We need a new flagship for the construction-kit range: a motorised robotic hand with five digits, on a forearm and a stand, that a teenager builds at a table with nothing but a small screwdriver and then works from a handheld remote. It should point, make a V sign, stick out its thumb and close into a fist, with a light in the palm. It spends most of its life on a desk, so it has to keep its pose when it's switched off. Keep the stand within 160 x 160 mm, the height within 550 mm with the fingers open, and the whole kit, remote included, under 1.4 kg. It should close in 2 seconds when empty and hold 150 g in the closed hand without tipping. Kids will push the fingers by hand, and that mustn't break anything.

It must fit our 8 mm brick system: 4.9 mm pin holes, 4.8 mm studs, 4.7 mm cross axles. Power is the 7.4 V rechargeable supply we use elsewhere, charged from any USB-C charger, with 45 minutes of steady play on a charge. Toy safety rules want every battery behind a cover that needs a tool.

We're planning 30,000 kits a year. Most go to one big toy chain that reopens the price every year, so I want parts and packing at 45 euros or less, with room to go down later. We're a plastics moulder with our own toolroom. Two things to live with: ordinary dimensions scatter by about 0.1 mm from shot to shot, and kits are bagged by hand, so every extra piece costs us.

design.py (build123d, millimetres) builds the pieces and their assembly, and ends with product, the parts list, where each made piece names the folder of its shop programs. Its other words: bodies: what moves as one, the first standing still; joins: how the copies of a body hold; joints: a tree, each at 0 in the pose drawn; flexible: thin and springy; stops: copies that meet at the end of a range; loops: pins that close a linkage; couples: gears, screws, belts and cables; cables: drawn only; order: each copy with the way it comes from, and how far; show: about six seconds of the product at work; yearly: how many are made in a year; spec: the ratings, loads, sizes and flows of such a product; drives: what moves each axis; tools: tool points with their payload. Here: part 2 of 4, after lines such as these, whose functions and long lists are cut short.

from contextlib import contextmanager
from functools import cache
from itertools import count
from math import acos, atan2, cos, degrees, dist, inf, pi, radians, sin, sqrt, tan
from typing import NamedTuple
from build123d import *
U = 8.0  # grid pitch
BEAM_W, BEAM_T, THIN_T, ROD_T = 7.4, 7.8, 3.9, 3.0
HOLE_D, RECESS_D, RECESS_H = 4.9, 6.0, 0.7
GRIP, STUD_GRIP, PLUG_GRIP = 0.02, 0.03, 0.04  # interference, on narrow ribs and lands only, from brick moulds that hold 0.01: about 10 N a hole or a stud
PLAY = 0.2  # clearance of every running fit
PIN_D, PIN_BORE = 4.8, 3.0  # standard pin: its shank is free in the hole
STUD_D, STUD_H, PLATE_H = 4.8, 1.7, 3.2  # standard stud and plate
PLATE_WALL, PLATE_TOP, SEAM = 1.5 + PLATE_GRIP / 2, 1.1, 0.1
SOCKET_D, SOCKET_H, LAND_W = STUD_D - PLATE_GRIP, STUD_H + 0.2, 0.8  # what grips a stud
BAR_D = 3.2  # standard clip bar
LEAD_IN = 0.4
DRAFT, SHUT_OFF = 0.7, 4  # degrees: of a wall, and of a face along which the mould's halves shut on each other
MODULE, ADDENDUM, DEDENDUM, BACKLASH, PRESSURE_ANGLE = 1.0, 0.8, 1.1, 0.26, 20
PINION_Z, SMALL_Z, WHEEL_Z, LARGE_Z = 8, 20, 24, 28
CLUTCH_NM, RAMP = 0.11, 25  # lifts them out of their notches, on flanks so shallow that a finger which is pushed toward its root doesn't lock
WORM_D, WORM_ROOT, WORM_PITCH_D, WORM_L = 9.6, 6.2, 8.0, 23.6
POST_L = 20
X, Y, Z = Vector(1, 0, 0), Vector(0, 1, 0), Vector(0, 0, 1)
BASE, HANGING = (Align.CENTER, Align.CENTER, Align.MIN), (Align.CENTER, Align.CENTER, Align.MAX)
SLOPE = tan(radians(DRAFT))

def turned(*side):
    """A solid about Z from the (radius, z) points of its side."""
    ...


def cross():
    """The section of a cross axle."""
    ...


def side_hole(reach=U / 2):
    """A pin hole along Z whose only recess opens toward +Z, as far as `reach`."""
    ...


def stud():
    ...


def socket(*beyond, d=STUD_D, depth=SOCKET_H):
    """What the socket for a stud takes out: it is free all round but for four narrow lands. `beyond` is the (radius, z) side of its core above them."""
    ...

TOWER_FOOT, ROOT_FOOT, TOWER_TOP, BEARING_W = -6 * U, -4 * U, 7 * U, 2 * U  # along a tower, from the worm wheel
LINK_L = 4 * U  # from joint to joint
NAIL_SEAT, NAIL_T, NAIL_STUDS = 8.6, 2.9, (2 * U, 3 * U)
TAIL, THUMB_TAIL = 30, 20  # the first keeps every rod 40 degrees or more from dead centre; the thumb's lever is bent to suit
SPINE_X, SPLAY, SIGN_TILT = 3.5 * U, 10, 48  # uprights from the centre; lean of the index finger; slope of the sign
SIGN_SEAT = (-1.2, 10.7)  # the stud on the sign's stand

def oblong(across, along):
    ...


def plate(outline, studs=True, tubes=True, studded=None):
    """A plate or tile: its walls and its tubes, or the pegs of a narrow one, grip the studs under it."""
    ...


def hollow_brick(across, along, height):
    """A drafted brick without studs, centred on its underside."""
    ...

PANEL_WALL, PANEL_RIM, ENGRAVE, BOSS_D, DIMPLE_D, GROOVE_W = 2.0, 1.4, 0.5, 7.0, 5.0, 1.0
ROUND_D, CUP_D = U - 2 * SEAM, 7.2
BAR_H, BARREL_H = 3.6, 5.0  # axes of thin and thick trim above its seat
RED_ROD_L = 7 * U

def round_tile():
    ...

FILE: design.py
def make_cross_cap():
    with BuildPart() as part:
        add(round_tile())
        extrude(cross(), amount=PLATE_H, mode=Mode.SUBTRACT)
    return part.part


def make_dome():
    with BuildPart() as part:
        with Locations((0, 0, 2)):
            Sphere(ROUND_D / 2 - 0.3, arc_size1=0, align=BASE)
        Cylinder(ROUND_D / 2 - 0.3, 2, align=BASE)
        add(socket((1, 3.8)), mode=Mode.SUBTRACT)
        with Locations((0, 0, 4.8)):
            Box(1, U, 2, align=BASE, mode=Mode.SUBTRACT)
    return part.part


def small_tile(length):
    """A tile one stud wide, with its first stud's place at the origin."""
    return Pos(-U / 2, -U / 2) * plate(oblong(length, 1), studs=False, tubes=length > 1)


def make_tile_1x1():
    with BuildPart() as part:
        add(small_tile(1))
    return part.part


def make_plate_1x1():
    with BuildPart() as part:
        add(small_tile(1))
        add(Pos(0, 0, PLATE_H) * stud())
        Cylinder(PIN_BORE / 2 - SEAM, PLATE_H + STUD_H, align=BASE, mode=Mode.SUBTRACT)
    return part.part


def make_grille():
    with BuildPart() as part:
        add(small_tile(2))
        with Locations((U / 2, 0, PLATE_H - PLATE_TOP)), GridLocations(1, 3.1, 1, 2):
            Box(12.4, 1.4, PLATE_H, align=BASE, mode=Mode.SUBTRACT)
    return part.part


def make_ladder():
    with BuildPart() as part:
        add(small_tile(2))
        with Locations((U / 2, 0, PLATE_H - PLATE_TOP)), GridLocations(3.4, 1, 4, 1):
            Box(2.3, 4.5, PLATE_H, align=BASE, mode=Mode.SUBTRACT)
    return part.part


def make_ingot():
    with BuildPart() as part:
        add(small_tile(2))
        with BuildSketch(Plane.XY.offset(PLATE_H)):
            with Locations((U / 2, 0)):
                Rectangle(12, 6.4)
        extrude(amount=1.6, taper=25)
    return part.part


def make_ring_tile():
    with BuildPart() as part:
        add(Pos(-U, -U) * plate(oblong(2, 2), studs=False, tubes=False))
        Cylinder(6.2, PLATE_H, align=BASE, mode=Mode.SUBTRACT)
    return part.part


def barrel(height, *steps, aside=0):
    """A turned shape lying along X, from the (x, radius) points of its side."""
    return Pos(0, aside, height) * Rot(0, 90, 0) * turned(*[(r, x) for x, r in steps])


def trim(height, *shapes, d=CUP_D, cups=(0,), above=1.8):
    """Shapes about a level, on a cup that grips a stud."""
    with BuildPart() as part:
        with Locations(*[(x, 0) for x in cups]):
            add(turned((d / 2 - 0.1, 0), (d / 2, height), (d / 2 - 0.1, height + above)))
        for shape in shapes:
            add(shape)
        with Locations(*[(x, 0) for x in cups]):
            add(socket((BAR_D / 2, SOCKET_H + 0.6), (BAR_D / 2 - 0.1, height), (BAR_D / 2, height + above)), mode=Mode.SUBTRACT)
    return part.part


def make_bar_stud():
    return trim(BAR_H, barrel(BAR_H, (0, BAR_D / 2), (11.5, BAR_D / 2), (11.8, 1.3)), d=ROUND_D - 0.2)


def make_long_bar():
    return trim(BAR_H, barrel(BAR_H, (-7, BAR_D / 2), (43, BAR_D / 2)))


def make_short_bar():
    return trim(BAR_H, barrel(BAR_H, (-6, 1.9), (24, 1.9)), above=2.2)


def make_t_bar():
    return trim(BAR_H, barrel(BAR_H, (0, 1.4), (7, 1.4)), Pos(7, 0) * Rot(0, 0, 90) * barrel(BAR_H, (-8, BAR_D / 2), (8, BAR_D / 2)))


def make_lever():
    return trim(BAR_H, barrel(BAR_H, (0, 0.9), (12, 0.8), (12.6, 1.5), (14.2, 1.5), (15, 0.7)))


def make_dumbbell():
    with BuildPart() as part:
        with Locations((0, 0), (2 * U, 0)):
            add(turned((ROUND_D / 2 - 0.2, 0), (ROUND_D / 2 - 0.1, BAR_H), (ROUND_D / 2 - 0.2, BAR_H + 1.7)))
        add(barrel(BAR_H, (0, BAR_D / 2), (2 * U, BAR_D / 2)))
        with Locations((0, 0), (2 * U, 0)):
            add(socket(depth=2.9), mode=Mode.SUBTRACT)
    return part.part


def make_wrench():
    with BuildPart() as jaw:
        with BuildSketch(Plane.XY.offset(BAR_H)):
            with Locations((15, 0)):
                Circle(3.4)
            with Locations((17, 0)):
                SlotOverall(7, BAR_D, mode=Mode.SUBTRACT)
        extrude(amount=1.2, both=True)
    return trim(BAR_H, barrel(BAR_H, (0, 1.5), (12.4, 1.1)), jaw.part)


def make_nozzle():
    return trim(BARREL_H, barrel(BARREL_H, (-8, 1.2), (-7.4, 2.2), (-2, 2.2), (-2, 1.4), (7, 1.4), (7, 2.2), (12.4, 2.2), (13, 1.4)), above=2.4)


def make_binoculars():
    return trim(BARREL_H, *[barrel(BARREL_H, (-5.5, 2.1), (-2.5, 2.1), (-2.5, 1.6), (2, 1.6), (2, 2.1), (5.5, 2.1), aside=side * 3.4) for side in (1, -1)], above=2.4)


def make_piston():
    return trim(BARREL_H, barrel(BARREL_H, (-9, 1.8), (-8.6, 2.1), (5, 2.1), (5, 2.9), (7, 2.9), (7, 1.6), (12, 1.6), (12, 2.9), (14, 2.9), (14, 2), (22, 2)), above=2.4)


def make_red_rod():
    half = [(0, 2.9), (13, 2.9), (13, 1.7), (19, 1.7), (19, 2.9), (22, 2.9), (22, 1.7)]
    return trim(BARREL_H, barrel(BARREL_H, *half, *[(RED_ROD_L - x, r) for x, r in reversed(half)]), d=BEAM_W, cups=(0, RED_ROD_L), above=3.1)


def make_palm_bar():
    r, length = BEAM_W / 2 - SEAM, 52
    with BuildPart() as part:
        add(trim(BARREL_H, barrel(BARREL_H, (2.4, 2.2), (4.6, 2.2), (5, r), (12, r), (13, r - 0.5), (19, r - 0.5), (20, r), (27, r), (27.6, r - 0.6), (28.2, r), (44, r), (45, r - 0.5), (length, r - 0.5)), d=BEAM_W, above=2.9))
        add(barrel(BARREL_H, (6.5, 2.1 - (length - 6.5) * SLOPE), (length, 2.1)), mode=Mode.SUBTRACT)
    return part.part


# ---------------------------------------------------------------- the glowing core
BRICK_H, LED_D, LED_SEAT = 3 * PLATE_H, 5.0, 4.2
DISH_D, DISH_STEP, LENS_D, LENS_RIM, LENS_PEGS, PEG_D = 46, 1.2, 25, 2.4, 19.2, 3.4


def make_lamp_brick():
    """: holds the LED between its four studs."""
    with BuildPart() as part:
        add(hollow_brick(2, 2, BRICK_H))
        add(turned((3.9, LED_SEAT + 1), (4, BRICK_H - 1)))
        with Locations((0, 0, BRICK_H)), GridLocations(U, U, 2, 2):
            add(stud())
        add(Pos(0, 0, LED_SEAT + 1) * socket(d=LED_D, depth=BRICK_H), mode=Mode.SUBTRACT)
        add(turned((LED_D / 2 + LEAD_IN / 2, LED_SEAT + 1), (LED_D / 2 - SEAM, LED_SEAT + 1 + LEAD_IN)), mode=Mode.SUBTRACT)
        add(turned((LED_D / 2 + SEAM, BRICK_H - 1.6), (LED_D / 2 + SEAM, BRICK_H)), mode=Mode.SUBTRACT)
    return part.part


def make_dish():
    r, seat, low = DISH_D / 2, LENS_D / 2 + PLAY, DISH_STEP
    with BuildPart() as part:
        with BuildSketch(Plane.XZ):
            Polygon((LED_D / 2 + PLAY, 0), (11.5, 0), (13.5, low), (r, low), (r, low + 1.2), (20.6, low + 1.6), (20, low + 2.8), (19, low + 2.8), (18.4, low + 1.6), (14.8, low + 1.6), (14.2, low + 2.4), (seat + LEAD_IN, low + 2.4),
                    (seat, low + 2), (seat, STUD_H), (LED_D / 2 + PLAY, STUD_H), align=None)
        revolve(axis=Axis.Z)
        with GridLocations(U, U, 2, 2):
            add(socket(), mode=Mode.SUBTRACT)
        with GridLocations(LENS_PEGS, 1, 2, 1):
            add(socket(d=PEG_D), mode=Mode.SUBTRACT)
        Cylinder(U / 2, U, mode=Mode.SUBTRACT)
    return part.part


def make_lens():
    r = LENS_D / 2
    with BuildPart() as part:
        with BuildSketch(Plane.XZ):
            Polygon((r - 1.3, 0), (r, 0), (r, LENS_RIM), (9, 3.4), (8.4, 4.2), (4.6, 4.4), (4, 5.6), (2.6, 6.3), (0, 6.5), (0, 5.1), (2, 4.9), (3.2, 3), (7.6, 2.8), (8.2, 2.1), (r - 1.3, 1.2), align=None)
        revolve(axis=Axis.Z)
        with Locations((0, 0, 3.6)), PolarLocations(6.4, 8):  # petals
            Cone(1.6, 1.3, 1.4, align=BASE)
        with Locations((0, 0, 2.2)), PolarLocations(10.6, 8, 22.5):
            Cone(1.4, 1.2, 1.4, align=BASE)
        with GridLocations(LENS_PEGS, 1, 2, 1):
            add(turned((PEG_D / 2 - LEAD_IN / 2, -STUD_H), (PEG_D / 2, LEAD_IN / 2 - STUD_H), (PEG_D / 2, 0), (PEG_D / 2 + SEAM, 2.4)))
    return part.part


def make_led():
    with BuildPart() as part:
        add(turned((2.9, 0), (2.9, 1), (LED_D / 2, 1), (LED_D / 2, 6.1)))
        with Locations((0, 0, 6.1)):
            Sphere(LED_D / 2)
        Box(3, 0.5, 4, align=HANGING)
    return part.part


# ---------------------------------------------------------------- the control box in the forearm: all of it
HUB_W, HUB_L, HUB_H, HUB_WALL = 6 * U - 2 * SEAM, 9 * U - 2 * SEAM, 4 * U, 1.6
HUB_RIM, HUB_PINS = HUB_H - HUB_WALL, (-1.5 * U, 2.5 * U)
HUB_CORNER, INSIDE_R, ROOT_R = 3.0, HUB_WALL / 2, HUB_WALL / 4  # radii: of the upright corners, between two walls, and at the root of a rib
BOARD_W, BOARD_L, BOARD_T, BOARD_Z = 43, 67, 1.6, 22.4
SCREWS = [(x, y) for x in (-18, 18) for y in (-30, 30)]
SCREW_L, SCREW_SEAT, SCREW_HOLE, PILOT_D = 13, 28.4, 2.4, 1.7
PACK, PACK_Y = (25, 47, 18), -10  # two 902545 cells
BAY_X, BAY_L, LIP_ROOM = 14.4, 52, 1.7  # the walls beside the cells, and the pocket outside them for a pin's lips
XH_PITCH, XH_FRONT, XH_BACK, XH_H, XH_WALL, XH_FLOOR, XH_HOLE, PLUG_H = 2.5, 3.4, 2.35, 7.0, 0.7, 1.8, 1.0, 8.0
MOTOR_PORTS = {"little": (16.5, 11, 90), "thumb": (16.5, -1, 90), "middle": (-16.5, 11, -90), "index": (-16.5, -1, -90)}  # x, y and turn on the board; all four are alike
LAMP_PORT, PACK_PORT = (16.5, -15, 90), (7.5, 20.5, 0)  # of three poles: the lamp's plug is too wide for a motor's socket
USB_AT, USB, USB_LEGS, USB_HOLE, USB_PLUG = (-7.5, 28), (8.94, 3.26, 7.5), (8, 3), 0.8, (13, 7)  # upright USB-C socket, and the room for the cable's moulding
SWITCH_AT, STATUS_AT, CHARGING_AT = (7, 28), (-16.5, -14), (-16.5, 25.4)
SENSE_OHMS, LIMIT_VOLTS = 1.0, 0.33  # each DRV8870 limits its current to their ratio; the controller reads the same shunt


class Switch(NamedTuple):
    """A bought slide switch with three pins; one without holes is soldered to pads."""

    body: tuple
    pitch: float
    hole: float
    throw: float
    knob: float
    height: float


POWER_SWITCH, REMOTE_SWITCH = Switch((12.8, 6.8, 6.2), 4.7, 1.5, 2.2, 3.9, 11.1), Switch((9.0, 3.6, 3.5), 2.5, 0, 2.0, 1.5, 7.5)


def port_place(x, y, turn):
    return Pos(x, y) * Rot(0, 0, turn)


def xh_outline(poles, grow=0.0):
    with BuildSketch() as outline:
        with Locations((0, (XH_BACK - XH_FRONT) / 2)):
            Rectangle((poles + 1) * XH_PITCH + 2 * grow - SEAM, XH_FRONT + XH_BACK + 2 * grow)
    return outline.sketch


def make_hub_case():
    with BuildPart() as part:
        with BuildSketch(Plane.XY.offset(HUB_RIM)):
            RectangleRounded(HUB_W, HUB_L, HUB_CORNER)
        extrude(amount=-HUB_RIM, taper=DRAFT)
        fillet(part.edges().group_by(Axis.Z)[0], INSIDE_R + HUB_WALL)
        with BuildSketch(Plane.XY.offset(HUB_RIM)):
            RectangleRounded(HUB_W - 2 * HUB_WALL, HUB_L - 2 * HUB_WALL, HUB_CORNER - HUB_WALL)
        extrude(amount=HUB_WALL - HUB_RIM, taper=DRAFT, mode=Mode.SUBTRACT)
        floor = lambda: part.faces().filter_by(Plane.XY).sort_by(Axis.Z)[1]
        fillet(floor().edges(), INSIDE_R)
        with BuildSketch(Plane.XY.offset(HUB_WALL)) as bay:  # the cells' bay has unbroken walls, and a third that keeps them from their plug
            with GridLocations(2 * BAY_X, 1, 2, 1):
                Rectangle(HUB_WALL, BAY_L)
            with Locations((BAY_X / 2, PACK_Y + PACK[1] / 2 + HUB_WALL)):
                Rectangle(BAY_X, HUB_WALL)
            fillet(bay.vertices(), HUB_WALL / 3)
        extrude(amount=PACK[2], taper=DRAFT)
        fillet([edge for root in floor().inner_wires() for edge in root.edges()], ROOT_R)
        sockets = lambda x: Locations(*[(side * x, y) for side in (1, -1) for y in HUB_PINS])
        with BuildSketch(Plane.XY.offset(HUB_WALL)):  # four blind pin sockets, boxed in between those walls and the case
            with sockets(BAY_X + U / 2):
                Rectangle(U, U + 1)
            with sockets(2 * U + SEAM):
                Rectangle(LIP_ROOM, RECESS_D, mode=Mode.SUBTRACT)
        extrude(amount=U + HOLE_D / 2, taper=DRAFT)
        with BuildSketch():
            with sockets(2.5 * U + PLAY):
                Rectangle(3.4, RECESS_D)
        extrude(amount=U / 2, taper=DRAFT, mode=Mode.SUBTRACT)
        with Locations(*SCREWS):
            add(turned((2.5, HUB_WALL), (2.2, BOARD_Z)))
            add(turned((1.3, 0), (1.1, BOARD_Z - 9)), mode=Mode.SUBTRACT)
            add(turned((PILOT_D / 2, SCREW_SEAT - SCREW_L - 1), (PILOT_D / 2, BOARD_Z - LEAD_IN), (PILOT_D / 2 + LEAD_IN, BOARD_Z)), mode=Mode.SUBTRACT)
        for side in (1, -1):
            with Locations(*[Pos(0, y, U) * Rot(0, 90 * side, 0) for y in HUB_PINS]):
                add(turned((HOLE_D / 2, 2 * U), (HOLE_D / 2, 3 * U - 0.7), (HOLE_D / 2 + 0.7, 3 * U)), mode=Mode.SUBTRACT)
    return part.part


def make_hub_lid():
    """Its underside is at the origin; four bosses clamp the board."""
    with BuildPart() as part:
        with BuildSketch():
            RectangleRounded(HUB_W, HUB_L, HUB_CORNER)
        extrude(amount=HUB_WALL)
        chamfer(part.faces().sort_by(Axis.Z)[-1].edges(), LEAD_IN)
        with GridLocations(HUB_W - 2 * HUB_WALL - 1.4, 1, 2, 1):
            Box(1.2, 36, 1.2, align=HANGING)
        with Locations(*SCREWS):
            add(turned((2.9, BOARD_Z + BOARD_T - HUB_RIM), (3.6, 0)))
            add(turned((SCREW_HOLE / 2 + SEAM, BOARD_Z + BOARD_T - HUB_RIM), (SCREW_HOLE / 2, SCREW_SEAT - HUB_RIM), (2.25, SCREW_SEAT - HUB_RIM), (2.3, HUB_WALL)), mode=Mode.SUBTRACT)
        with BuildSketch():
            for port in MOTOR_PORTS.values():
                add(port_place(*port) * xh_outline(2, 0.3))
            add(port_place(*LAMP_PORT) * xh_outline(3, 0.3))
            with Locations(USB_AT):
                SlotOverall(USB[0] + 0.6, USB[1] + 0.6)
            with Locations(SWITCH_AT):
                Rectangle(POWER_SWITCH.knob + POWER_SWITCH.throw + 1, POWER_SWITCH.knob + 1)
            with Locations(STATUS_AT, CHARGING_AT):
                Circle(1.2)
            with Locations((0, 3)), GridLocations(1, 4, 1, 4):
                SlotOverall(18, 1.6)
        extrude(amount=HUB_WALL, mode=Mode.SUBTRACT)
        with BuildSketch(Plane.XY.offset(BOARD_Z + BOARD_T + USB[2] - HUB_RIM)):
            with Locations(USB_AT):
                SlotOverall(*USB_PLUG)
        extrude(amount=HUB_WALL, mode=Mode.SUBTRACT)
    return part.part


def make_board():
    with BuildPart() as part:
        with BuildSketch():
            Rectangle(BOARD_W, BOARD_L)
            with Locations(*SCREWS):
                Circle(SCREW_HOLE / 2, mode=Mode.SUBTRACT)
            for poles, ports in ((2, MOTOR_PORTS.values()), (3, (LAMP_PORT, PACK_PORT))):
                with Locations(*[port_place(*port) for port in ports]), GridLocations(XH_PITCH, 1, poles, 1):
                    Circle(XH_HOLE / 2, mode=Mode.SUBTRACT)
            with Locations(SWITCH_AT), GridLocations(POWER_SWITCH.pitch, 1, 3, 1):
                Circle(POWER_SWITCH.hole / 2, mode=Mode.SUBTRACT)
            with Locations(USB_AT), GridLocations(*USB_LEGS, 2, 2):
                Circle(USB_HOLE / 2, mode=Mode.SUBTRACT)
        extrude(amount=BOARD_T)
    return part.part


def make_socket(poles):
    """Bought: a JST XH header, with the slot that keys its plug."""
    with BuildPart() as part:
        extrude(xh_outline(poles), amount=XH_H)
        extrude(Pos(0, 0, XH_FLOOR) * xh_outline(poles, -XH_WALL), amount=XH_H, mode=Mode.SUBTRACT)
        with Locations((0, XH_BACK, XH_FLOOR + 1)):
            Box(1.6, 2, XH_H, align=BASE, mode=Mode.SUBTRACT)
        with GridLocations(XH_PITCH, 1, poles, 1):
            Cylinder(0.45, 3.4, align=HANGING)
    return part.part


def make_plug(poles):
    """Bought: a JST XH housing."""
    with BuildPart() as part:
        extrude(Pos(0, 0, XH_FLOOR) * xh_outline(poles, PLUG_GRIP / 2 - XH_WALL), amount=PLUG_H)
        with Locations((0, XH_BACK - XH_WALL, XH_FLOOR + 1.5)):
            Box(1.2, 1.2, PLUG_H - 1.5, align=BASE)
    return part.part


def make_usb_socket():
    """Bought: the shell, its tongue and its four legs."""
    with BuildPart() as part:
        with BuildSketch():
            SlotOverall(*USB[:2])
        extrude(amount=USB[2])
        Box(USB_LEGS[0] + 1, USB_LEGS[1] + 1, 0.8, align=BASE)
        with BuildSketch(Plane.XY.offset(USB[2])):
            SlotOverall(8.34, 2.56)
        extrude(amount=-6.2, mode=Mode.SUBTRACT)
        Box(6.69, 0.7, USB[2] - 1.7, align=BASE)
        with GridLocations(*USB_LEGS, 2, 2):
            Cylinder(USB_HOLE / 2 - SEAM / 2, 2, align=HANGING)
    return part.part


def make_switch(s):
    floor = s.body[2] / 2
    with BuildPart() as part:
        Box(*s.body, align=BASE)
        with Locations((0, 0, floor)):
            Box(s.knob + s.throw, s.knob + PLAY, floor, align=BASE, mode=Mode.SUBTRACT)
            Box(s.knob + s.throw + 3, s.knob + PLAY, floor * 2 / 3, align=BASE, mode=Mode.SUBTRACT)
        with GridLocations(s.pitch, 1, 3, 1):
            if s.hole:
                Cylinder(s.hole / 2 - SEAM, 3.1, align=HANGING)
            else:
                Box(0.6, s.body[1] + 2, 0.3, align=BASE)
    return part.part


def make_switch_knob(s):
    floor = s.body[2] / 2
    with BuildPart() as part:
        with Locations((0, 0, floor + SEAM)):
            Box(s.knob, s.knob, s.height - floor - SEAM, align=BASE)
            Box(s.knob + 2.6, s.knob, floor * 2 / 3 - PLAY, align=BASE)
    return part.part


def make_battery():
    with BuildPart() as part:
        Box(*PACK, align=BASE)
        fillet(part.edges().filter_by(Axis.Y), 2.5)
    return part.part


def make_screw(length):
    with BuildPart() as part:
        add(turned((0.2, -length), (1.1, 1.76 - length), (1.1, 0), (2.1, 0), (2.1, 1.2), (1.3, 1.8)))
    return part.part


# ---------------------------------------------------------------- the remote
REMOTE_W, REMOTE_D, REMOTE_BULGE, WAIST_W, WAIST_D = 10 * U, 6 * U, 5, 23, 5 * U
REMOTE_SEAM, REMOTE_END, REMOTE_CROWN, REMOTE_CEILING = 14.8, 17, 21.8, 19.6  # heights
REMOTE_BEAM_Z, REMOTE_HOLES = REMOTE_SEAM - BEAM_W / 2 - SEAM, 5
BEAM_GAP = 1.0  # between the case and an end beam, at the seam; it widens down to the beam's middle
BEAM_WAIST = BEAM_GAP + (REMOTE_SEAM - REMOTE_BEAM_Z) * tan(radians(SHUT_OFF))
PAD_X, PAD_D, PAD_GAP, PAD_RINGS = 3 * U, 21.4, 2.2, ((18, 22), (16.4, 22.4), (13.8, 23.2))  # the rings: radius and height
PAD_TOP, KEY_TOP, KEY_AT, KEY_W, MAT_T = 25.2, 23.4, (5.3, -12.2), 6.2, 1.0
STUD_ROWS = [(x, y) for x in (-PAD_X, PAD_X) for y in (-WAIST_D / 2, WAIST_D / 2)]
CHANNEL, CHANNEL_Y, CHANNEL_Z, SLIDER, SLIDER_Y = (9.6, 25), 5.5, 21, (8.8, 10.4, 3.0), 2.4
PADS = (Pos(-PAD_X, 0), Pos(PAD_X, 0) * Rot(0, 0, -90))
BUTTONS = [tuple((pad * Pos(0, y)).position)[:2] for pad in PADS for y in (5.6, -5.6)] + [(side * KEY_AT[0], KEY_AT[1]) for side in (-1, 1)]
BUTTON_H, KEY_GAP = 1.5, 0.5  # a TL3342 button, and a key's free travel above it
REMOTE_BOARD, REMOTE_BOARD_Z, SHORT_SCREW_L = (72, 36), 14, 6.5
BOARD_SCREWS, CASE_SCREWS = [[(a * x, b * y) for a in (-1, 1) for b in (-1, 1)] for x, y in ((PAD_X, 15), (PAD_X + U / 2, 20.4))]
HOLDER, HOLDER_PIN_X, HOLDER_HOLE, CELL_PITCH = (53, 25, 11), 23.9, 1.0, 12.7  # for two AAA cells, IEC LR03
CELL_D, CELL_L, CELL_DROP, CELL_FOOT = 10.3, 44.3, 6.9, -20


def remote_outline(inset=0.0, bulge=0.0, rounded=True):
    """At the seam: a waist in the middle, and ends that are straight or bulge."""
    x, y = REMOTE_W / 2 - inset, REMOTE_D / 2 - inset
    with BuildSketch() as outline:
        Rectangle(2 * x, 2 * y)
        if bulge:
            with BuildLine():
                for side in (1, -1):
                    ThreePointArc((side * x, -y), (side * (x + bulge), 0), (side * x, y))
                    Line((-x, side * y), (x, side * y))
            make_face()
        with GridLocations(1, REMOTE_D - 2 * inset, 1, 2):
            Rectangle(WAIST_W + 2 * inset, REMOTE_D - WAIST_D, mode=Mode.SUBTRACT)
        if rounded:
            fillet(outline.vertices(), INSIDE_R)
    return Pos(0, 0, REMOTE_SEAM) * outline.sketch


def remote_keys(grow=0.0):
    """The two split pads, and the two square keys."""
    jog = PAD_GAP / 2
    with BuildSketch() as pad:
        Circle(PAD_D / 2 + grow)
        for way in (1, -1):
            with Locations((way * (jog - grow - PAD_D / 2), way * jog)):
                Rectangle(PAD_D, PAD_GAP - 2 * grow, mode=Mode.SUBTRACT)
    with BuildSketch() as squares:
        with Locations(*BUTTONS[-2:]):
            RectangleRounded(KEY_W + 2 * grow, KEY_W + 2 * grow, 1 + grow)
    return [face for place in PADS for face in (place * pad.sketch).faces()], squares.sketch.faces()


def remote_tray(inset, rounded=True):
    """The lower half as a block, its foot bevelled all round."""
    x, y, more = REMOTE_W / 2, REMOTE_D / 2, inset * sqrt(2)
    with BuildPart() as block:
        extrude(remote_outline(inset, rounded=rounded), amount=REMOTE_SEAM - inset, taper=DRAFT)
        mirror(about=Plane.XY.offset(REMOTE_SEAM), mode=Mode.REPLACE)
        for plane, reach, bevel in ((Plane.XZ, x, U), (Plane.YZ, y, U / 2)):
            with BuildSketch(plane):
                Polygon((bevel + more - reach, 0), (reach - bevel - more, 0), (reach + U, bevel + more + U), (reach + U, REMOTE_SEAM + U), (-reach - U, REMOTE_SEAM + U), (-reach - U, bevel + more + U), align=None)
            extrude(amount=REMOTE_W, both=True, mode=Mode.INTERSECT)
    return block.part


def end_beam():
    """It stands off the remote's end on four webs, which leaves room for the pins' lips."""
    r, gap, out = BEAM_W / 2, BEAM_GAP, U - SEAM
    with BuildPart() as part:
        with BuildSketch(Plane.XZ):
            Polygon((BEAM_WAIST + SEAM / 2, -U / 2), (out - SEAM, -U / 2), (out, 0), (out - SEAM, U / 2), (gap, r + SEAM), (BEAM_WAIST, 0), align=None)
        extrude(amount=REMOTE_D, both=True)
        with BuildSketch(Plane.YZ):
            SlotCenterToCenter((REMOTE_HOLES - 1) * U, BEAM_W)
        extrude(amount=U, mode=Mode.INTERSECT)
        with BuildSketch(Plane.XY.offset(r + SEAM)):
            with Locations((gap / 2, 0)), GridLocations(1, U, 1, REMOTE_HOLES - 1):
                Rectangle(gap + 1.6, HUB_WALL)
        extrude(amount=-6.8, taper=DRAFT)
        with Locations((U / 2, 0)), GridLocations(1, U, 1, REMOTE_HOLES):
            add(Rot(0, 90, 0) * side_hole(), mode=Mode.SUBTRACT)
    return part.part


def make_remote_base():
    """Also the cover of the cells; a row of pin holes runs along each end."""
    x, well = REMOTE_W / 2, REMOTE_SEAM - 2
    with BuildPart() as part:
        add(remote_tray(0))
        with BuildPart(mode=Mode.SUBTRACT) as room:
            add(remote_tray(HUB_WALL, rounded=False))
            fillet(room.edges() - room.edges().group_by(Axis.Z)[-1], INSIDE_R)
        add([Pos(*at) * turned((3.8, 0), (3.6, REMOTE_BOARD_Z), (2.3, REMOTE_BOARD_Z), (2.3, REMOTE_SEAM)) & remote_tray(HUB_WALL / 2) for at in CASE_SCREWS])
        with Locations(*CASE_SCREWS):
            add(turned((2.4, 0), (2.25, well), (SCREW_HOLE / 2, well), (SCREW_HOLE / 2, REMOTE_SEAM)), mode=Mode.SUBTRACT)
        add([Rot(0, 0, turn) * Pos(x, 0, REMOTE_BEAM_Z) * end_beam() for turn in (0, 180)])
    return part.part


def make_remote_top():
    x, rim, studs = REMOTE_W / 2, REMOTE_W / 2 - HUB_WALL, PAD_RINGS[-1][1]
    with BuildPart() as part:
        extrude(remote_outline(bulge=REMOTE_BULGE), amount=REMOTE_CROWN - REMOTE_SEAM + 1, dir=Z, taper=DRAFT)
        with BuildSketch(Plane.XZ):
            with BuildLine():
                arch = ThreePointArc((-x - REMOTE_BULGE - 1, REMOTE_END), (0, REMOTE_CROWN), (x + REMOTE_BULGE + 1, REMOTE_END))
                Polyline(arch @ 1, (x + REMOTE_BULGE + 1, 0), (-x - REMOTE_BULGE - 1, 0), arch @ 0)
            make_face()
        extrude(amount=REMOTE_D, both=True, mode=Mode.INTERSECT)
        with Locations(*PADS):
            for r, top in PAD_RINGS:
                add(turned((r, REMOTE_END), (r - SEAM, top - 0.3), (r - LEAD_IN, top)))
        with BuildSketch(Plane.XY.offset(REMOTE_END)):
            with Locations(*STUD_ROWS):
                RectangleRounded(2 * U - 2 * SEAM, BEAM_W, 1.5)
        extrude(amount=studs - REMOTE_END, taper=DRAFT)
        with Locations(*[(*at, studs) for at in STUD_ROWS]), GridLocations(U, U, 2, 1):
            add(stud())
        with BuildPart(mode=Mode.SUBTRACT):
            extrude(remote_outline(HUB_WALL), amount=REMOTE_CEILING - REMOTE_SEAM, dir=Z, taper=DRAFT)
            with BuildSketch(Plane.XZ):
                Polygon((-x, 0), (x, 0), (x, REMOTE_END - 0.5), (17, REMOTE_CEILING), (-17, REMOTE_CEILING), (-x, REMOTE_END - 0.5), align=None)
            extrude(amount=REMOTE_D, both=True, mode=Mode.INTERSECT)
            with Locations(*PADS):
                add(turned((rim - PAD_X - SEAM, REMOTE_SEAM), (rim - PAD_X - 2 * SEAM, REMOTE_CEILING), (PAD_D / 2 + 1, REMOTE_CEILING), (PAD_D / 2 + 1, studs - 2)))
            with BuildSketch(Plane.XY.offset(REMOTE_END)):
                with Locations(*[(sx - U / 2 * sx / PAD_X, sy) for sx, sy in STUD_ROWS]):
                    Circle(2.2)
            extrude(amount=studs - HUB_WALL - REMOTE_END, taper=DRAFT)
        for screws, foot in ((BOARD_SCREWS, REMOTE_BOARD_Z + BOARD_T), (CASE_SCREWS, REMOTE_SEAM)):
            with Locations(*screws):
                add(turned((2.2, foot), (2.3, REMOTE_CEILING)))
                add(turned((PILOT_D / 2 + LEAD_IN, foot), (PILOT_D / 2 + 0.04, foot + LEAD_IN), (PILOT_D / 2 - 0.04, foot + SHORT_SCREW_L - 1)), mode=Mode.SUBTRACT)
        with BuildSketch(Plane.XY.offset(CHANNEL_Z)):
            with Locations((0, CHANNEL_Y)):
                RectangleRounded(*CHANNEL, 1)
        extrude(amount=2, mode=Mode.SUBTRACT)
        with BuildSketch(Plane.XY.offset(CHANNEL_Z - 0.3)):  # the seat of a label
            with Locations((0, CHANNEL_Y + 7.5)):
                RectangleRounded(CHANNEL[0] - 1.6, U, 0.6)
        extrude(amount=1, mode=Mode.SUBTRACT)
        with BuildSketch(Plane.XY.offset(REMOTE_CEILING)):
            for faces in remote_keys(PLAY):
                add(faces)
            with Locations((0, SLIDER_Y)):
                Rectangle(REMOTE_SWITCH.knob + 0.6, REMOTE_SWITCH.knob + REMOTE_SWITCH.throw + 0.6)
        extrude(amount=U, mode=Mode.SUBTRACT)
    return part.part


def make_keypad():
    """One silicone mat with six keys; its feet stand on the board, and a plunger under each key reaches a button."""
    board, under = REMOTE_BOARD_Z + BOARD_T, REMOTE_CEILING - MAT_T
    with BuildPart() as part:
        with BuildSketch(Plane.XY.offset(under)):
            with Locations(*PADS):
                Circle(PAD_D / 2 + 1.8)
            with Locations((0, KEY_AT[1] + 1)):
                RectangleRounded(4 * U, 10.4, 1)
        extrude(amount=MAT_T)
        for faces, top in zip(remote_keys(), (PAD_TOP, KEY_TOP)):
            extrude([Pos(0, 0, REMOTE_CEILING) * face for face in faces], amount=top - REMOTE_CEILING, dir=Z, taper=DRAFT)
        with BuildSketch(Plane.XY.offset(PAD_TOP - ENGRAVE)):  # an arrow on each half
            with Locations(*PADS), PolarLocations(8.4, 2, 90):
                Polygon((0, 0), (-2.6, 2.6), (-2.6, 1.2), (-1.4, 0), (-2.6, -1.2), (-2.6, -2.6), align=None)
        extrude(amount=ENGRAVE, mode=Mode.SUBTRACT)
        with Locations(*BUTTONS):
            add(turned((1.4, board + BUTTON_H + KEY_GAP), (1.5, under)))
        with Locations(*PADS), PolarLocations(10.4, 4, 45):
            add(turned((0.9, board), (1, under)))
        with Locations((0, KEY_AT[1] + 4.4)):
            add(turned((0.9, board), (1, under)))
    return part.part


def make_slider():
    """The cap on the remote's switch."""
    w, length, h = SLIDER
    grip = REMOTE_SWITCH.knob - PLUG_GRIP
    with BuildPart() as part:
        with BuildSketch():
            Circle(length / 2)
            Rectangle(w, length, mode=Mode.INTERSECT)
        extrude(amount=h)
        chamfer(part.faces().sort_by(Axis.Z)[-1].edges(), LEAD_IN)
        with BuildSketch(Plane.XY.offset(h)):
            SlotOverall(w - 1.2, 1.6)
        extrude(amount=0.7, taper=10)
        Box(grip, grip, REMOTE_BOARD_Z + BOARD_T + REMOTE_SWITCH.height - CHANNEL_Z - PLAY, align=BASE, mode=Mode.SUBTRACT)
    return part.part


def make_remote_board():
    with BuildPart() as part:
        with BuildSketch():
            Rectangle(*REMOTE_BOARD)
            with Locations(*BOARD_SCREWS):
                Circle(SCREW_HOLE / 2, mode=Mode.SUBTRACT)
            with Locations((HOLDER_PIN_X, 0)), GridLocations(1, CELL_PITCH, 1, 2):
                Circle(HOLDER_HOLE / 2, mode=Mode.SUBTRACT)
        extrude(amount=BOARD_T)
    return part.part


def cell_places():
    return [Rot(0, 0, turn) * Pos(CELL_FOOT, CELL_PITCH / 2, -CELL_DROP) * Rot(0, 90, 0) for turn in (0, 180)]


def make_cell_holder():
    """Bought: it hangs under the board, with a spring and a rivet for each cell."""
    inside = HOLDER[0] / 2 - 1.2
    with BuildPart() as part:
        Box(*HOLDER, align=HANGING)
        with Locations((0, 0, CELL_D / 2 + PLAY - CELL_DROP)), GridLocations(1, CELL_PITCH, 1, 2):
            Box(2 * inside, CELL_D + 2 * PLAY, HOLDER[2], align=HANGING, mode=Mode.SUBTRACT)
        with Locations(*cell_places()):
            add([turned((3.6, -inside - CELL_FOOT), (2, 0)), turned((2, CELL_L), (2, inside - CELL_FOOT))])
        with Locations((HOLDER_PIN_X, 0)), GridLocations(1, CELL_PITCH, 1, 2):
            Cylinder(HOLDER_HOLE / 2 - SEAM, BOARD_T + 1, align=BASE)
    return part.part


def make_cell():
    r = CELL_D / 2
    with BuildPart() as part:
        add(turned((r - 0.4, 0), (r, 0.5), (r, CELL_L - 1.7), (r - 0.4, CELL_L - 1.2), (1.85, CELL_L - 1.2), (1.85, CELL_L)))
    return part.part


# ---------------------------------------------------------------- building: each copy's place, body, joins and step
places, bodies, joins, joints, stops, couples, loops, drives, tools, cables = {}, {"frame": []}, [], [], [], [], [], [], [], []
stages, group_numbers = [[]], count(1)


def xyz(v):
    return [round(c, 4) + 0.0 for c in v]


def spot(place, *point):
    return xyz((place * Pos(*point)).position)


def heading(place, way):
    return (place * Pos(way)).position - place.position

def lying(origin, along, axis):
    """A place with the piece's X along one way and its Z along another."""
    return Plane(origin=origin, x_dir=along, z_dir=axis).location


def meet(a, to_a, b, to_b):
    """Where two links from a and b meet, on the left of the way from a to b."""
    gap = dist(a, b)
    angle = atan2(b[1] - a[1], b[0] - a[0]) + acos((to_a**2 + gap**2 - to_b**2) / (2 * to_a * gap))
    return a[0] + to_a * cos(angle), a[1] + to_a * sin(angle)


def bearing(a, b):
    return degrees(atan2(b[1] - a[1], b[0] - a[0]))


def copy(piece, place, body="frame", on=(), how="press"):
    places.setdefault(piece, []).append(place)
    name = f"{piece}-{len(places[piece])}"
    bodies.setdefault(body, []).append(name)
    joins.extend([name, other, how] for other in on)
    return name


def step(names, come, travel=50):
    stages[-1].append({"put": list(names)} | ({"from": xyz(come), "travel": travel} if stages[-1] else {}))
    return names


def put(piece, place, come, on=(), body="frame", travel=50, how="press"):
    """Adds a copy from the side `come`, gripping the copies in `on`."""
    return step([copy(piece, place, body, on, how)], come, travel)[0]


def put_all(piece, where, come, on=(), travel=50):
    return step([copy(piece, place, on=on) for place in where], come, travel)


@contextmanager
def group(name, come, travel):
    """What is put inside is built aside, and then fitted as one."""
    stages.append([])
    yield
    steps = stages.pop()
    name = f"{name} {next(group_numbers)}"
    stages[-1].append({"group": name, "steps": steps})
    step(["@" + name], come, travel)


def pinned(piece, place, come, *pins):
    """A link that takes its pins first, and is then pushed home on them. Each pin is (piece, place, what else it enters)."""
    with group("pinned link", come, 30):
        link = put(piece, place, come)
        for pin_piece, pin_place, on in pins:
            put(pin_piece, pin_place, come, [link, *on])
    return link


def hinge(name, on, place, **more):
    """A joint about the Z of a place; the body that it moves has the joint's name."""
    joints.append({"name": name, "type": "hinge", "on": on, "moves": name, "at": spot(place, 0, 0, 0), "axis": xyz(heading(place, Z)), **more})
    return name


def geared(follows, drive, ratio, follower, driver, **more):
    couples.append({"follows": follows, "drive": drive, "ratio": ratio, "between": [follower, driver], **more})


class Face:
    """Places on one face of the model: X across it, Y up it, Z out of it."""

    def __init__(self, place):
        self.place = place
        self.across, self.up, self.out = (heading(place, way) for way in (X, Y, Z))

    def at(self, x, y, z=0, turn=0):
        return self.place * Pos(x, y, z) * Rot(0, 0, turn)

    def edgewise(self, x, y, z=0, way=1, along=Y):
        """The piece's holes, or its pin, lie across the face."""
        return self.place * lying((x, y, z), along, X * way)

    def put(self, piece, x, y, z=0, on=(), turn=0):
        return put(piece, self.at(x, y, z, turn), self.out, on)

    def pins(self, piece, points, z, on):
        return put_all(piece, [self.at(x, y, z) for x, y in points], self.out, on)

    def behind(self, piece, x, y, z=0, on=(), turn=0):
        return put(piece, self.at(x, y, z, turn), -self.out, on)

    def cross_pins(self, piece, x, ys, on, way):
        return put_all(piece, [self.edgewise(x, y, way=way) for y in ys], self.across * way, on)

    def panel(self, piece, p, on=(), shift=0):
        return put(piece, self.at(shift, 0) * p.place, self.out, on)

    def stack(self, x, y, z, on, *pieces, turn=0):
        """Pieces one on another, over one stud; a round plate or tile turns its gate between its neighbours."""
        for k, piece in enumerate(pieces):
            on = [self.put(piece, x, y, z + k * PLATE_H, on, -45 if "round" in piece else turn)]
        return on


# ---------------------------------------------------------------- the digits
class Tower:
    """Places within one digit: u across it toward its gear side, v toward the back of the hand, w along it from the worm wheel."""

    def __init__(self, name, root, side=1, gold=(), clip=1, brace=False, off_grid=False):
        self.name, self.root, self.side, self.gold, self.clip, self.brace, self.off_grid = name, root, side, gold, clip, brace, off_grid
        self.out, self.back, self.up = heading(root, X * side), heading(root, Y), heading(root, Z)

    def at(self, u, point, angle=0, flip=False):
        """The piece's Z lies across the digit, and its X leans from w toward the palm by the angle."""
        return self.root * Pos(self.side * u, *point) * Rot(angle, 0, 0) * lying((0, 0, 0), Z, -X if flip else X)

    def pin(self, u, point, way, angle=0):
        """As at(), with the piece's Z toward the gear side (way 1) or away from it."""
        return self.at(u, point, angle, flip=way * self.side < 0)

    def on_worm(self, w, turn=0, u=0):
        return self.root * Pos(u, -WORM_OFFSET, w) * Rot(0, 0, 90 + turn)

    def put(self, piece, place, on=(), body="frame", way=-1):
        return put(piece, place, self.out * way, on, body, 60)

    def shaft(self, name, w, axle_piece, u, angle, gear):
        """An axle with a gear in the middle of the tower; returns its joint, the axle and the gear."""
        joint = hinge(f"{self.name} {name}", "frame", self.at(0, (0, w)))
        axle_ = self.put(axle_piece, self.at(u, (0, w), angle), body=joint, way=-1 if gear else 1)
        return joint, axle_, gear and self.put(gear, self.at(0, (0, w), angle), [axle_], joint)


def wheel_shaft(t, axle_piece, u, angle):
    """The worm wheel's axle, with the slip clutch that lets a digit be pushed over by hand; returns its joint, the axle and the wheel."""
    joint, axle_, _ = t.shaft("wheel", 0, axle_piece, u, angle, None)
    with group("clutch", -t.out, 60):
        wheel = t.put("Clutch gear", t.at(0, (0, 0), angle), body=joint)
        joins.append([t.put("Clutch hub", t.at(0, (0, 0), angle), [axle_], joint), wheel, "clamp"])
    return joint, axle_, wheel


def toward(point, length, angle):
    return point[0] - length * sin(radians(angle)), point[1] + length * cos(radians(angle))


WORM_OFFSET = (WORM_PITCH_D + WHEEL_Z * MODULE) / 2
SECOND_W = (SMALL_Z + LARGE_Z) * MODULE / 2  # second axle of a tower
PINION_GAP, WHEEL_GAP = PINION_Z * MODULE, (PINION_Z + WHEEL_Z) * MODULE / 2
STEP_DOWN = WHEEL_Z // PINION_Z
PLATE_U, LINK_U, BUSH_U, TRIM_U, ROOT_U, GEAR_U = 6, 10, 14, 18, 12, 20  # layers across a digit
ROD_RISE = (ROD_T + SEAM) / 2  # of a rod's middle above the face that it runs on
TIE_W = (ROOT_FOOT + U, ROOT_FOOT - U, TOWER_FOOT - U)  # where a tower is pinned to the palm: above, between and below its own two pins
MOTOR_NOSE = -BEARING_W - U / 2
SECOND_TIMING, TIP_STOP = 45, 93  # sets the second joint against the knuckle; end of the tip joint's travel
MOTOR_RPM, IDLE_AMPS, TORQUE_PER_AMP = 620, 0.08, 0.085  # unloaded at 7.4 V; N m an ampere at the motor's socket
RATED_AMPS, WORM_YIELD, MESH_YIELD = 0.27, 0.19, 0.95  # what the dry worm with its collar passes on, and each mesh after it
TRAIN = SMALL_Z / LARGE_Z * STEP_DOWN  # from the worm wheel to the knuckle, alike in all four drives


def tower_frame(t, root_beam, plate_piece, pins_at):
    """Root beam, first plate and tie. A tower that stands off the palm's grid starts with a second tie outside its root beam."""
    if t.off_grid:
        t.tie = t.put("Tie beam", t.at(GEAR_U, (0, TIE_W[0]), 180))
        t.held = [t.put("Blue stop pin 4", t.pin(3 * U, (0, w), 1), [t.tie], way=1) for w in (ROOT_FOOT, TOWER_FOOT)]
        t.beam = t.put(root_beam, t.at(ROOT_U, (0, TOWER_FOOT)), t.held)
    else:
        t.beam = t.put(root_beam, t.at(ROOT_U, (0, ROOT_FOOT)))
        t.held = [t.put("Long pin", t.pin(U, (0, ROOT_FOOT), -1), [t.beam])]
    short = [t.put("Short pin", t.pin(U, (0, w), 1), [t.beam]) for w in pins_at]
    t.plate = t.put(plate_piece, t.at(PLATE_U, (0, 0)), t.held + short)
    if not t.off_grid:
        t.held.append(t.put("Stop pin 2", t.pin(U, (0, TOWER_FOOT), 1), [t.plate], way=1))
    inner = t.put("Tie beam", t.at(0, (0, TIE_W[0]), 180), t.held)
    t.tie = t.tie if t.off_grid else inner
    t.close = lambda: t.put(plate_piece, t.at(-PLATE_U, (0, 0)), t.held)


def worm_bearings(t):
    axles = [t.put("Axle 2", t.at(0, (-U, w)), [t.plate]) for w in (BEARING_W, -BEARING_W)]
    t.held = t.held + axles
    t.put("Worm block", t.at(0, (-U, BEARING_W), 90), axles[:1])
    t.block = t.put("Motor block", t.root * Pos(0, -WORM_OFFSET, -BEARING_W), axles[1:])


def worm_drive(t, joint, meshes, wheel_joint, wheel, wheel_angle):
    """Worm, axle, bush and motor: the worm holds the pose when the power is off."""
    turn = WHEEL_Z * wheel_angle + 180
    shaft = hinge(f"{t.name} motor", "frame", t.on_worm(0))
    worm = put("Worm", t.on_worm(0, turn), -t.back, body=shaft, travel=12)
    collar = put("Bush", t.on_worm(BEARING_W + U, turn), -t.back, body=shaft, travel=12)
    axle_ = put("Axle 7", t.on_worm(0, turn), -t.up, [worm, collar], shaft, 70)
    pins = [put("Pin", t.on_worm(MOTOR_NOSE, u=u), -t.up, [t.block]) for u in (-U, U)]
    motor = [copy("Motor", t.on_worm(MOTOR_NOSE - SEAM, 90), on=pins), copy("Motor output", t.on_worm(MOTOR_NOSE - SEAM, turn), shaft, [axle_])]
    step(motor, -t.up)
    geared(shaft, wheel_joint, WHEEL_Z, worm, wheel)
    torque = lambda amps: round(min((amps - IDLE_AMPS) * TORQUE_PER_AMP * WHEEL_Z * WORM_YIELD, CLUTCH_NM) * TRAIN * MESH_YIELD**meshes, 2)
    drives.append({"joint": joint, "by": motor, "rated": torque(RATED_AMPS), "peak": torque(LIMIT_VOLTS / SENSE_OHMS), "speed": round(MOTOR_RPM * 6 / WHEEL_Z / TRAIN)})


def fingertip(t, joint_at, angle, body, lever=None):
    """Two thin links, the pad between them, its nail and its clip."""
    seat, place = toward(joint_at, U, angle), t.at(0, joint_at, angle)
    cheek = t.put("Crank", t.at(PLATE_U, seat, angle + 180), body=body, way=1)
    axle_ = t.put("Axle 2", t.at(0, seat, angle), [cheek], body)
    pad = t.put("Fingertip", place, [axle_], body)
    if lever:
        lever = t.put("Thumb lever", t.at(-PLATE_U, joint_at, angle), [axle_, lever], body)
    else:
        t.put("Crank", t.at(-PLATE_U, seat, angle + 180), [axle_], body)
    t.put("Tip clip", t.pin(t.clip * U / 2, toward(joint_at, 2.5 * U, angle), t.clip, angle), [pad], body, t.clip)
    nail = put("Nail", place * Pos(0, -NAIL_SEAT, 0) * Rot(90, 0, 0), heading(place, -Y), [pad], body, 20)
    tools.append({"on": pad, "at": spot(place, 2.5 * U, U, 0), "payload_kg": 0.03})  # 150 g in the whole hand
    return cheek, lever, pad, nail


def finger(t, w, angle, span=None):
    """From the crank's gear at w upward: the crank swings the orange links by a rod, and a pinion with two idlers curls the second link."""
    knuckle_at = (0, w + WHEEL_GAP)
    second_at, tail_at, crank_end = toward(knuckle_at, LINK_L, angle), toward(knuckle_at, -U, angle + TAIL), toward((0, w), -U, angle + TAIL)
    crank_joint, crank_axle, t.wheel = t.shaft("crank", w, *(("Red axle 4", -U / 2) if len(t.gold) == 2 else ("Red axle 3", 0)), angle + TAIL, "Gear 24")
    sun_joint, sun_axle, driver = t.shaft("pinion", w + WHEEL_GAP, "Axle 5" if len(t.gold) == 2 else "Axle 4", U / 2 if len(t.gold) == 1 else 0, -STEP_DOWN * angle, "Gear 8")
    geared(sun_joint, crank_joint, -STEP_DOWN, driver, t.wheel)
    knuckle = hinge(f"{t.name} knuckle", "frame", t.at(0, knuckle_at), **({"range": [end - angle for end in span]} if span else {}))
    lean = angle + angle * (STEP_DOWN + 1) / STEP_DOWN - SECOND_TIMING
    key_at, tip_at = toward(second_at, 2 * U, lean), toward(second_at, LINK_L, lean)
    idlers = []
    for k, turn in ((1, angle + (STEP_DOWN + 1) * angle + 180 / PINION_Z), (2, angle - (STEP_DOWN + 1) * angle)):
        where = toward(knuckle_at, k * PINION_GAP, angle)
        joint = hinge(f"{t.name} idler {k}", knuckle, t.at(0, where))
        axle_ = t.put("Red axle 3", t.at(0, where, turn), body=joint)
        bush_ = t.put("Half bush", t.at(PLATE_U, where, turn), [axle_], joint, 1)
        if span and k == 1:
            stops.extend({"joint": knuckle, "at": end - angle, "between": [bush_, t.plate]} for end in span)
        idlers.append((joint, axle_, where, turn))
    second = hinge(f"{t.name} second joint", knuckle, t.at(0, second_at))
    axles = [t.put("Axle 4", t.at(0, second_at, lean), body=second)]
    cheek = t.put("Thin beam 3", t.at(PLATE_U, second_at, lean), axles, second)
    axles.append(t.put("Axle 2", t.at(0, key_at, lean), [cheek], second))
    links = [t.put("Orange link 5", t.at(LINK_U, knuckle_at, angle), body=knuckle, way=1)]
    drive_joint = sun_joint
    for joint, axle_, where, turn in idlers:
        gear = t.put("Gear 8", t.at(0, where, turn), [axle_], joint)
        if drive_joint == sun_joint:
            geared(joint, drive_joint, -(STEP_DOWN + 1) / STEP_DOWN, gear, driver, planet=True)
        else:
            geared(joint, drive_joint, -1, gear, driver)
        drive_joint, driver = joint, gear
    geared(second, drive_joint, -1 / STEP_DOWN, t.put("Gear 24", t.at(0, second_at, lean), axles[:1], second), driver)
    link = t.put("Finger link", t.at(0, key_at, lean), axles[1:], second)
    for joint, axle_, where, turn in idlers:
        t.put("Half bush", t.at(-PLATE_U, where, turn), [axle_], joint)
    t.put("Thin beam 3", t.at(-PLATE_U, second_at, lean), axles, second)
    far_plate = t.close()
    if t.brace:
        t.put("Dark beam 4", t.at(-ROOT_U, (0, -2 * U)), [t.put("Short pin", t.pin(-U, (0, w), -1), [far_plate]) for w in (-U, U)])
    links.append(t.put("Tail link", t.at(-LINK_U, knuckle_at, angle), body=knuckle))
    crank = t.put("Crank", t.at(-LINK_U, (0, w), angle + TAIL + 180), [crank_axle], crank_joint)
    rod = hinge(f"{t.name} rod", knuckle, t.at(-BUSH_U, tail_at))
    t.put("Finger rod", t.pin(-ROOT_U - ROD_RISE, tail_at, -1, 180), body=rod)
    t.put("Pivot", t.pin(-ROOT_U, tail_at, -1), links[1:], knuckle)
    t.put("Pivot", t.pin(-ROOT_U, crank_end, -1), [crank], crank_joint)
    if len(t.gold) == 2:
        t.put("Grey half bush", t.at(-TRIM_U, (0, w), angle + TAIL), [crank_axle], crank_joint)
    loops.append({"between": [rod, crank_joint], "at": spot(t.at(-BUSH_U, crank_end), 0, 0, 0), "axis": xyz(heading(t.root, X))})
    for way in (1, -1):
        t.put("Half bush", t.at(way * BUSH_U, second_at, lean), axles[:1], second, way)
        if way in t.gold or not t.gold:
            t.put("Grey half bush", t.at(way * BUSH_U, knuckle_at, -STEP_DOWN * angle), [sun_axle], sun_joint, way)
    for way in t.gold:
        peg = t.put("Grey short pin", t.pin(way * ROOT_U, toward(knuckle_at, 3 * U, angle), way), [links[way < 0]], knuckle, way)
        t.put("Gold bar", t.at(way * TRIM_U, knuckle_at, angle), [peg], knuckle, way)
    grip, tip = t.put("Friction pin", t.at(0, tip_at), [link], second), f"{t.name} tip joint"
    cheek, _, pad, nail = fingertip(t, tip_at, lean, tip)
    hinge(tip, second, t.at(0, tip_at), range=[0, TIP_STOP], holds_by=[grip, cheek])
    stops.extend({"joint": tip, "at": at, "between": [piece, link]} for at, piece in ((0, nail), (TIP_STOP, pad)))
    return knuckle, crank_joint


def driven_finger(t, angle, span, root_beam="Beam 11", wheel_axle=("Axle 4", U), large="Gear 28"):
    """A finger with its own worm and motor."""
    tower_frame(t, root_beam, "Tower plate", (-U, SECOND_W + U))
    worm_bearings(t)
    second_angle = -STEP_DOWN * angle
    t.wheel_angle = 180 / LARGE_Z - second_angle * SMALL_Z / LARGE_Z
    t.first, t.first_axle, wheel = wheel_shaft(t, *wheel_axle, t.wheel_angle)
    second, second_axle, pinion = t.shaft("second axle", SECOND_W, "Red axle 4", U, second_angle, "Gear 8")
    knuckle, crank_joint = finger(t, SECOND_W + WHEEL_GAP, angle, span)
    big = t.put(large, t.at(GEAR_U, (0, 0), t.wheel_angle), [t.first_axle], t.first, 1)
    small = t.put("Gear 20", t.at(GEAR_U, (0, SECOND_W), second_angle), [second_axle], second, 1)
    geared(second, crank_joint, -STEP_DOWN, pinion, t.wheel)
    geared(t.first, second, -SMALL_Z / LARGE_Z, big, small)
    worm_drive(t, knuckle, 2, t.first, wheel, t.wheel_angle)


def ring_finger(t, angle, little):
    """It has no motor: its large gear sits on the little finger's wheel axle."""
    tower_frame(t, "Beam 6", "Ring plate", (-U,))
    turn, rows = -STEP_DOWN * angle, [SECOND_W + k * PINION_GAP for k in range(3)]
    crank_w = rows[2] + WHEEL_GAP
    turns = (turn, 180 / PINION_Z - turn, turn)
    peg = t.put("Short pin", t.pin(U, (0, crank_w + U), 1), [t.plate], way=1)
    t.put("Beam 2", t.at(ROOT_U, (0, crank_w)), [peg], way=1)
    big = t.put("Gear 28", t.at(0, (0, 0), little.wheel_angle), [little.first_axle], little.first)
    shafts = [t.shaft(name, w, piece, u, a, gear) for w, a, (name, piece, u, gear) in zip(rows, turns, (("second axle", "Red axle 4", U / 2, "Gear 20"), ("idler", "Axle 2", ROOT_U, None), ("third axle", "Red axle 3", U / 2, "Gear 8")))]
    chain = [t.put("Gear 8", t.at(ROOT_U, (0, w), a), [axle_], joint, 1) for w, a, (joint, axle_, _) in zip(rows, turns, shafts)]
    outer = t.put("Thin beam 6", t.at(TRIM_U, (0, U)), way=1)
    for w, on in ((U, [t.beam, t.plate, outer]), (rows[2] + U, [t.plate, outer])):
        t.put("Stop pin 2", t.pin(GEAR_U, (0, w), 1), on, way=1)
    _, crank_joint = finger(t, crank_w, angle)
    geared(shafts[0][0], little.first, -LARGE_Z / SMALL_Z, shafts[0][2], big)
    for k in (1, 2):
        geared(shafts[k][0], shafts[k - 1][0], -1, chain[k], chain[k - 1])
    geared(crank_joint, shafts[2][0], -1 / STEP_DOWN, t.wheel, shafts[2][2])


def thumb(t, angle, span):
    """Three pinions reach its base joint; a rod from the tower curls the outer joint."""
    tower_frame(t, "Beam 11", "Thumb plate", (-U, U))
    worm_bearings(t)
    turn, base_at = -STEP_DOWN * angle, (0, TOWER_TOP)
    wheel_angle = 180 / LARGE_Z - turn * SMALL_Z / LARGE_Z
    first, first_axle, wheel = wheel_shaft(t, "Axle 4", U, wheel_angle)
    chain = [t.shaft(name, SECOND_W + k * PINION_GAP, piece, u, a, "Gear 8") for k, (name, piece, u, a) in enumerate((("second axle", "Red axle 4", U, turn), ("idler 1", "Axle 2", 0, 180 / PINION_Z - turn), ("idler 2", "Axle 2", 0, turn)))]
    base, base_axle, gear = t.shaft("base", TOWER_TOP, "Axle 3", U / 2, angle, "Gear 24")
    joints[-1]["range"] = [end - angle for end in span]
    for follower, driver, ratio in ((chain[2], (base, base_axle, gear), -STEP_DOWN), (chain[1], chain[2], -1), (chain[0], chain[1], -1)):
        geared(follower[0], driver[0], ratio, follower[2], driver[2])
    plate_ = t.close()
    key_at, outer_at, anchor = toward(base_at, 2 * U, angle), toward(base_at, LINK_L, angle), toward(base_at, -U, -TAIL)
    cheeks = [t.put("Thin beam 3", t.at(u, base_at, angle), [base_axle], base, 1) for u in (LINK_U, BUSH_U)]
    key = t.put("Axle 3", t.at(U, key_at, angle), cheeks, base)
    t.put("Half bush", t.at(TRIM_U, key_at, angle), [key], base, 1)
    bush_ = t.put("Half bush", t.at(PLATE_U, key_at, angle), [key], base)
    stops.extend({"joint": base, "at": end - angle, "between": [bush_, t.plate]} for end in span)
    t.put("Finger link", t.at(0, key_at, angle), [key], base)
    tail_at = meet(outer_at, U, anchor, LINK_L)
    lean, outer = bearing(tail_at, outer_at) - 90 - THUMB_TAIL, hinge("thumb outer joint", base, t.at(0, outer_at))
    _, lever, _, _ = fingertip(t, outer_at, lean, outer, t.put("Axle 2", t.at(0, outer_at, lean), body=outer))
    rod = hinge("thumb rod", "frame", t.at(-LINK_U, anchor))
    t.put("Finger rod", t.pin(-U - ROD_RISE, anchor, -1, bearing(anchor, tail_at) - 90), body=rod)
    t.put("Pivot", t.pin(-U, anchor, -1), [plate_])
    t.put("Pivot", t.pin(-U, tail_at, -1), [lever], outer)
    loops.append({"between": [rod, outer], "at": spot(t.at(-LINK_U, tail_at), 0, 0, 0), "axis": xyz(heading(t.root, X))})
    big = t.put("Gear 28", t.at(GEAR_U, (0, 0), wheel_angle), [first_axle], first, 1)
    small = t.put("Black gear 20", t.at(GEAR_U, (0, SECOND_W), turn), [chain[0][1]], chain[0][0], 1)
    geared(first, chain[0][0], -SMALL_Z / LARGE_Z, big, small)
    worm_drive(t, base, 4, first, wheel, wheel_angle)


# ---------------------------------------------------------------- the stand
MID_Y = -U / 2  # the middle plane of stand, forearm and palm
CENTRE = Pos(0, MID_Y, -SEAM)  # all heights below count from here
FLOOR = [Face(CENTRE * Rot(0, 0, turn)) for turn in (0, 180)]  # the front half and the rear half
SIDES = [Face(CENTRE * Rot(0, 0, turn) * Rot(90, 0, 0)) for turn in (0, 90, 180, 270)]
FRONT, RIGHT, REAR, LEFT = SIDES
STAND_EDGE, WING_X, POST_X, POST_Y = 8 * U, 7.5 * U, 4.5 * U, 2 * U
FOOT_Z = 2 * U + POST_L + U / 2
BOTH = (-1, 1)


def build_stand():
    top = FLOOR[0]
    base = top.put("Base frame", 0, 0, 1.5 * U)
    hung = lambda f, *points: put_all("Pin", [f.at(x, y, U) for x, y in points], -Z, [base])
    rails = [f.behind("Beam 15", SPINE_X, U - STAND_EDGE, U / 2, hung(f, (SPINE_X, -POST_Y), (SPINE_X, POST_Y)), 90) for f in FLOOR]
    for y in (-U, 0, U):
        top.put("Beam 8", -SPINE_X, y, 1.5 * U, [top.pins("Pin", [(side * SPINE_X, y)], U, [rail])[0] for side, rail in zip((1, -1), rails)])
    for f, (right, left) in zip(FLOOR, (rails, rails[::-1])):
        studs = [f.pins("Half pin", [(POST_X + 2 * U, y)], U, [f.behind("Beam 3", POST_X, y, U / 2, hung(f, (POST_X, y)))])[0] for y in (-U, U)]
        wing_plate = f.put("Plate 3x5", POST_X + U / 2, -2.5 * U, U, studs)
        with group("wing", -Z, 20):
            wing = f.put("Cross beam 5", WING_X, -POST_Y, U / 2, turn=90)
            studs = put_all("Half pin", [f.edgewise(WING_X + U / 2, side * U, U / 2) for side in BOTH], f.across, [wing])
            put("Tile 3x1", f.edgewise(WING_X + U / 2, -1.5 * U), f.across, studs)
            f.pins("Half pin", [(WING_X, -POST_Y), (WING_X, POST_Y)], U, [wing, wing_plate])
        wedges = [f.put(piece, side * 3 * U, -STAND_EDGE - U / 2, U, f.pins("Half pin", [(side * SPINE_X, y * U) for y in (-5, -3)], U, [rail]))
                  for side, rail, piece in ((-1, left, "Left wedge"), (1, right, "Right wedge"))]
        with group("edge", -Z, 20):
            edge = f.put("Cross beam 8", -SPINE_X, -STAND_EDGE, U / 2)
            studs = put_all("Half pin", [f.at(side * 2.5 * U, -STAND_EDGE - U / 2, U / 2) * Rot(90, 0, 0) for side in BOTH], -f.up, [edge])
            put("Tile 8x1", f.at(-4 * U, -STAND_EDGE - U / 2) * Rot(90, 0, 0), -f.up, studs)
            for side, wedge in zip(BOTH, wedges):
                f.pins("Half pin", [(side * SPINE_X, -STAND_EDGE)], U, [edge, wedge])
            studs = f.pins("Half pin", [(side * 1.5 * U, -STAND_EDGE) for side in BOTH], U, [edge])
        centre = f.put("Stand plate", -3 * U, -STAND_EDGE - U / 2, U, studs)
        for y in (-5 * U, -3 * U):
            with group("bearer", -Z, 20):
                f.pins("Half pin", [(side * 1.5 * U, y) for side in BOTH], U, [f.put("Beam 6", U - SPINE_X, y, U / 2), centre])
        if f is top:
            stands = put_all("Sign stand", [f.edgewise(side * 1.5 * U, U - STAND_EDGE, U + PLATE_H) for side in BOTH], Z, [centre])
            slope = Face(f.at(0, U - STAND_EDGE + SIGN_SEAT[0], U + PLATE_H + SIGN_SEAT[1]) * Rot(SIGN_TILT, 0, 0))
            slope.put("Sign", -2 * U, -1.5 * U, 0, stands)
    pins = []
    for corner in [(a * POST_X, b * POST_Y) for a in BOTH for b in BOTH]:
        post = top.put("Post", *corner, 2 * U + POST_L / 2, top.pins("Pin", [corner], 2 * U, [base]))
        pins += top.pins("Pin", [corner], FOOT_Z - U / 2, [post])
    return top.put("Foot frame", 0, 0, FOOT_Z, pins)


# ---------------------------------------------------------------- the forearm's skeleton and the control box
HUB_Z, WRIST_Z, PALM_Z = 11.5 * U, 21 * U, 33 * U  # centres of the box, of the wrist's frame and of the palm's
FRAME_HALF, WEB_PINS = 4 * U, (11 * U, 15 * U)
HUB = Face(REAR.at(0, HUB_Z, -HUB_H / 2))
BOARD_TOP = BOARD_Z + BOARD_T


def slide_switch(name, s, pieces, place, board):
    """A switch on its board, and the joint of its knob, which lies toward +X; returns the knob."""
    pair = [copy(pieces[0], place, on=[board], how="solder"), copy(pieces[1], place * Pos(s.throw / 2, 0), name)]
    step(pair, heading(place, Z))
    joints.append({"name": name, "type": "slide", "on": "frame", "moves": name, "at": spot(place, 0, 0, s.height), "axis": xyz(heading(place, -X)), "range": [0, s.throw], "holds_by": pair})
    return pair[1]


def build_hub():
    with group("control box", HUB.out, 50):
        case = HUB.put("Hub case", 0, 0)
        put("Battery", HUB.at(0, PACK_Y, HUB_WALL), HUB.out, [case], how="glue")
        with group("fitted board", HUB.out, 30):
            board = HUB.put("Board", 0, 0, BOARD_Z)
            solder = lambda piece, *port: put(piece, HUB.at(0, 0, BOARD_TOP) * port_place(*port), HUB.out, [board], how="solder")
            sockets = [solder("Socket 2", *port) for port in MOTOR_PORTS.values()] + [solder("Socket 3", *LAMP_PORT)]
            solder("USB socket", *USB_AT, 0)
            under = HUB.at(0, 0, BOARD_Z) * port_place(*PACK_PORT) * Rot(0, 180, 0)
            put("Battery plug", under, -HUB.out, [put("Socket 3", under, -HUB.out, [board], how="solder")])
            slide_switch("power switch", POWER_SWITCH, ("Switch", "Switch knob"), HUB.at(*SWITCH_AT, BOARD_TOP), board)
        HUB.put("Hub lid", 0, 0, HUB_RIM)
        HUB.pins("Screw", SCREWS, SCREW_SEAT, ())
    return case, sockets
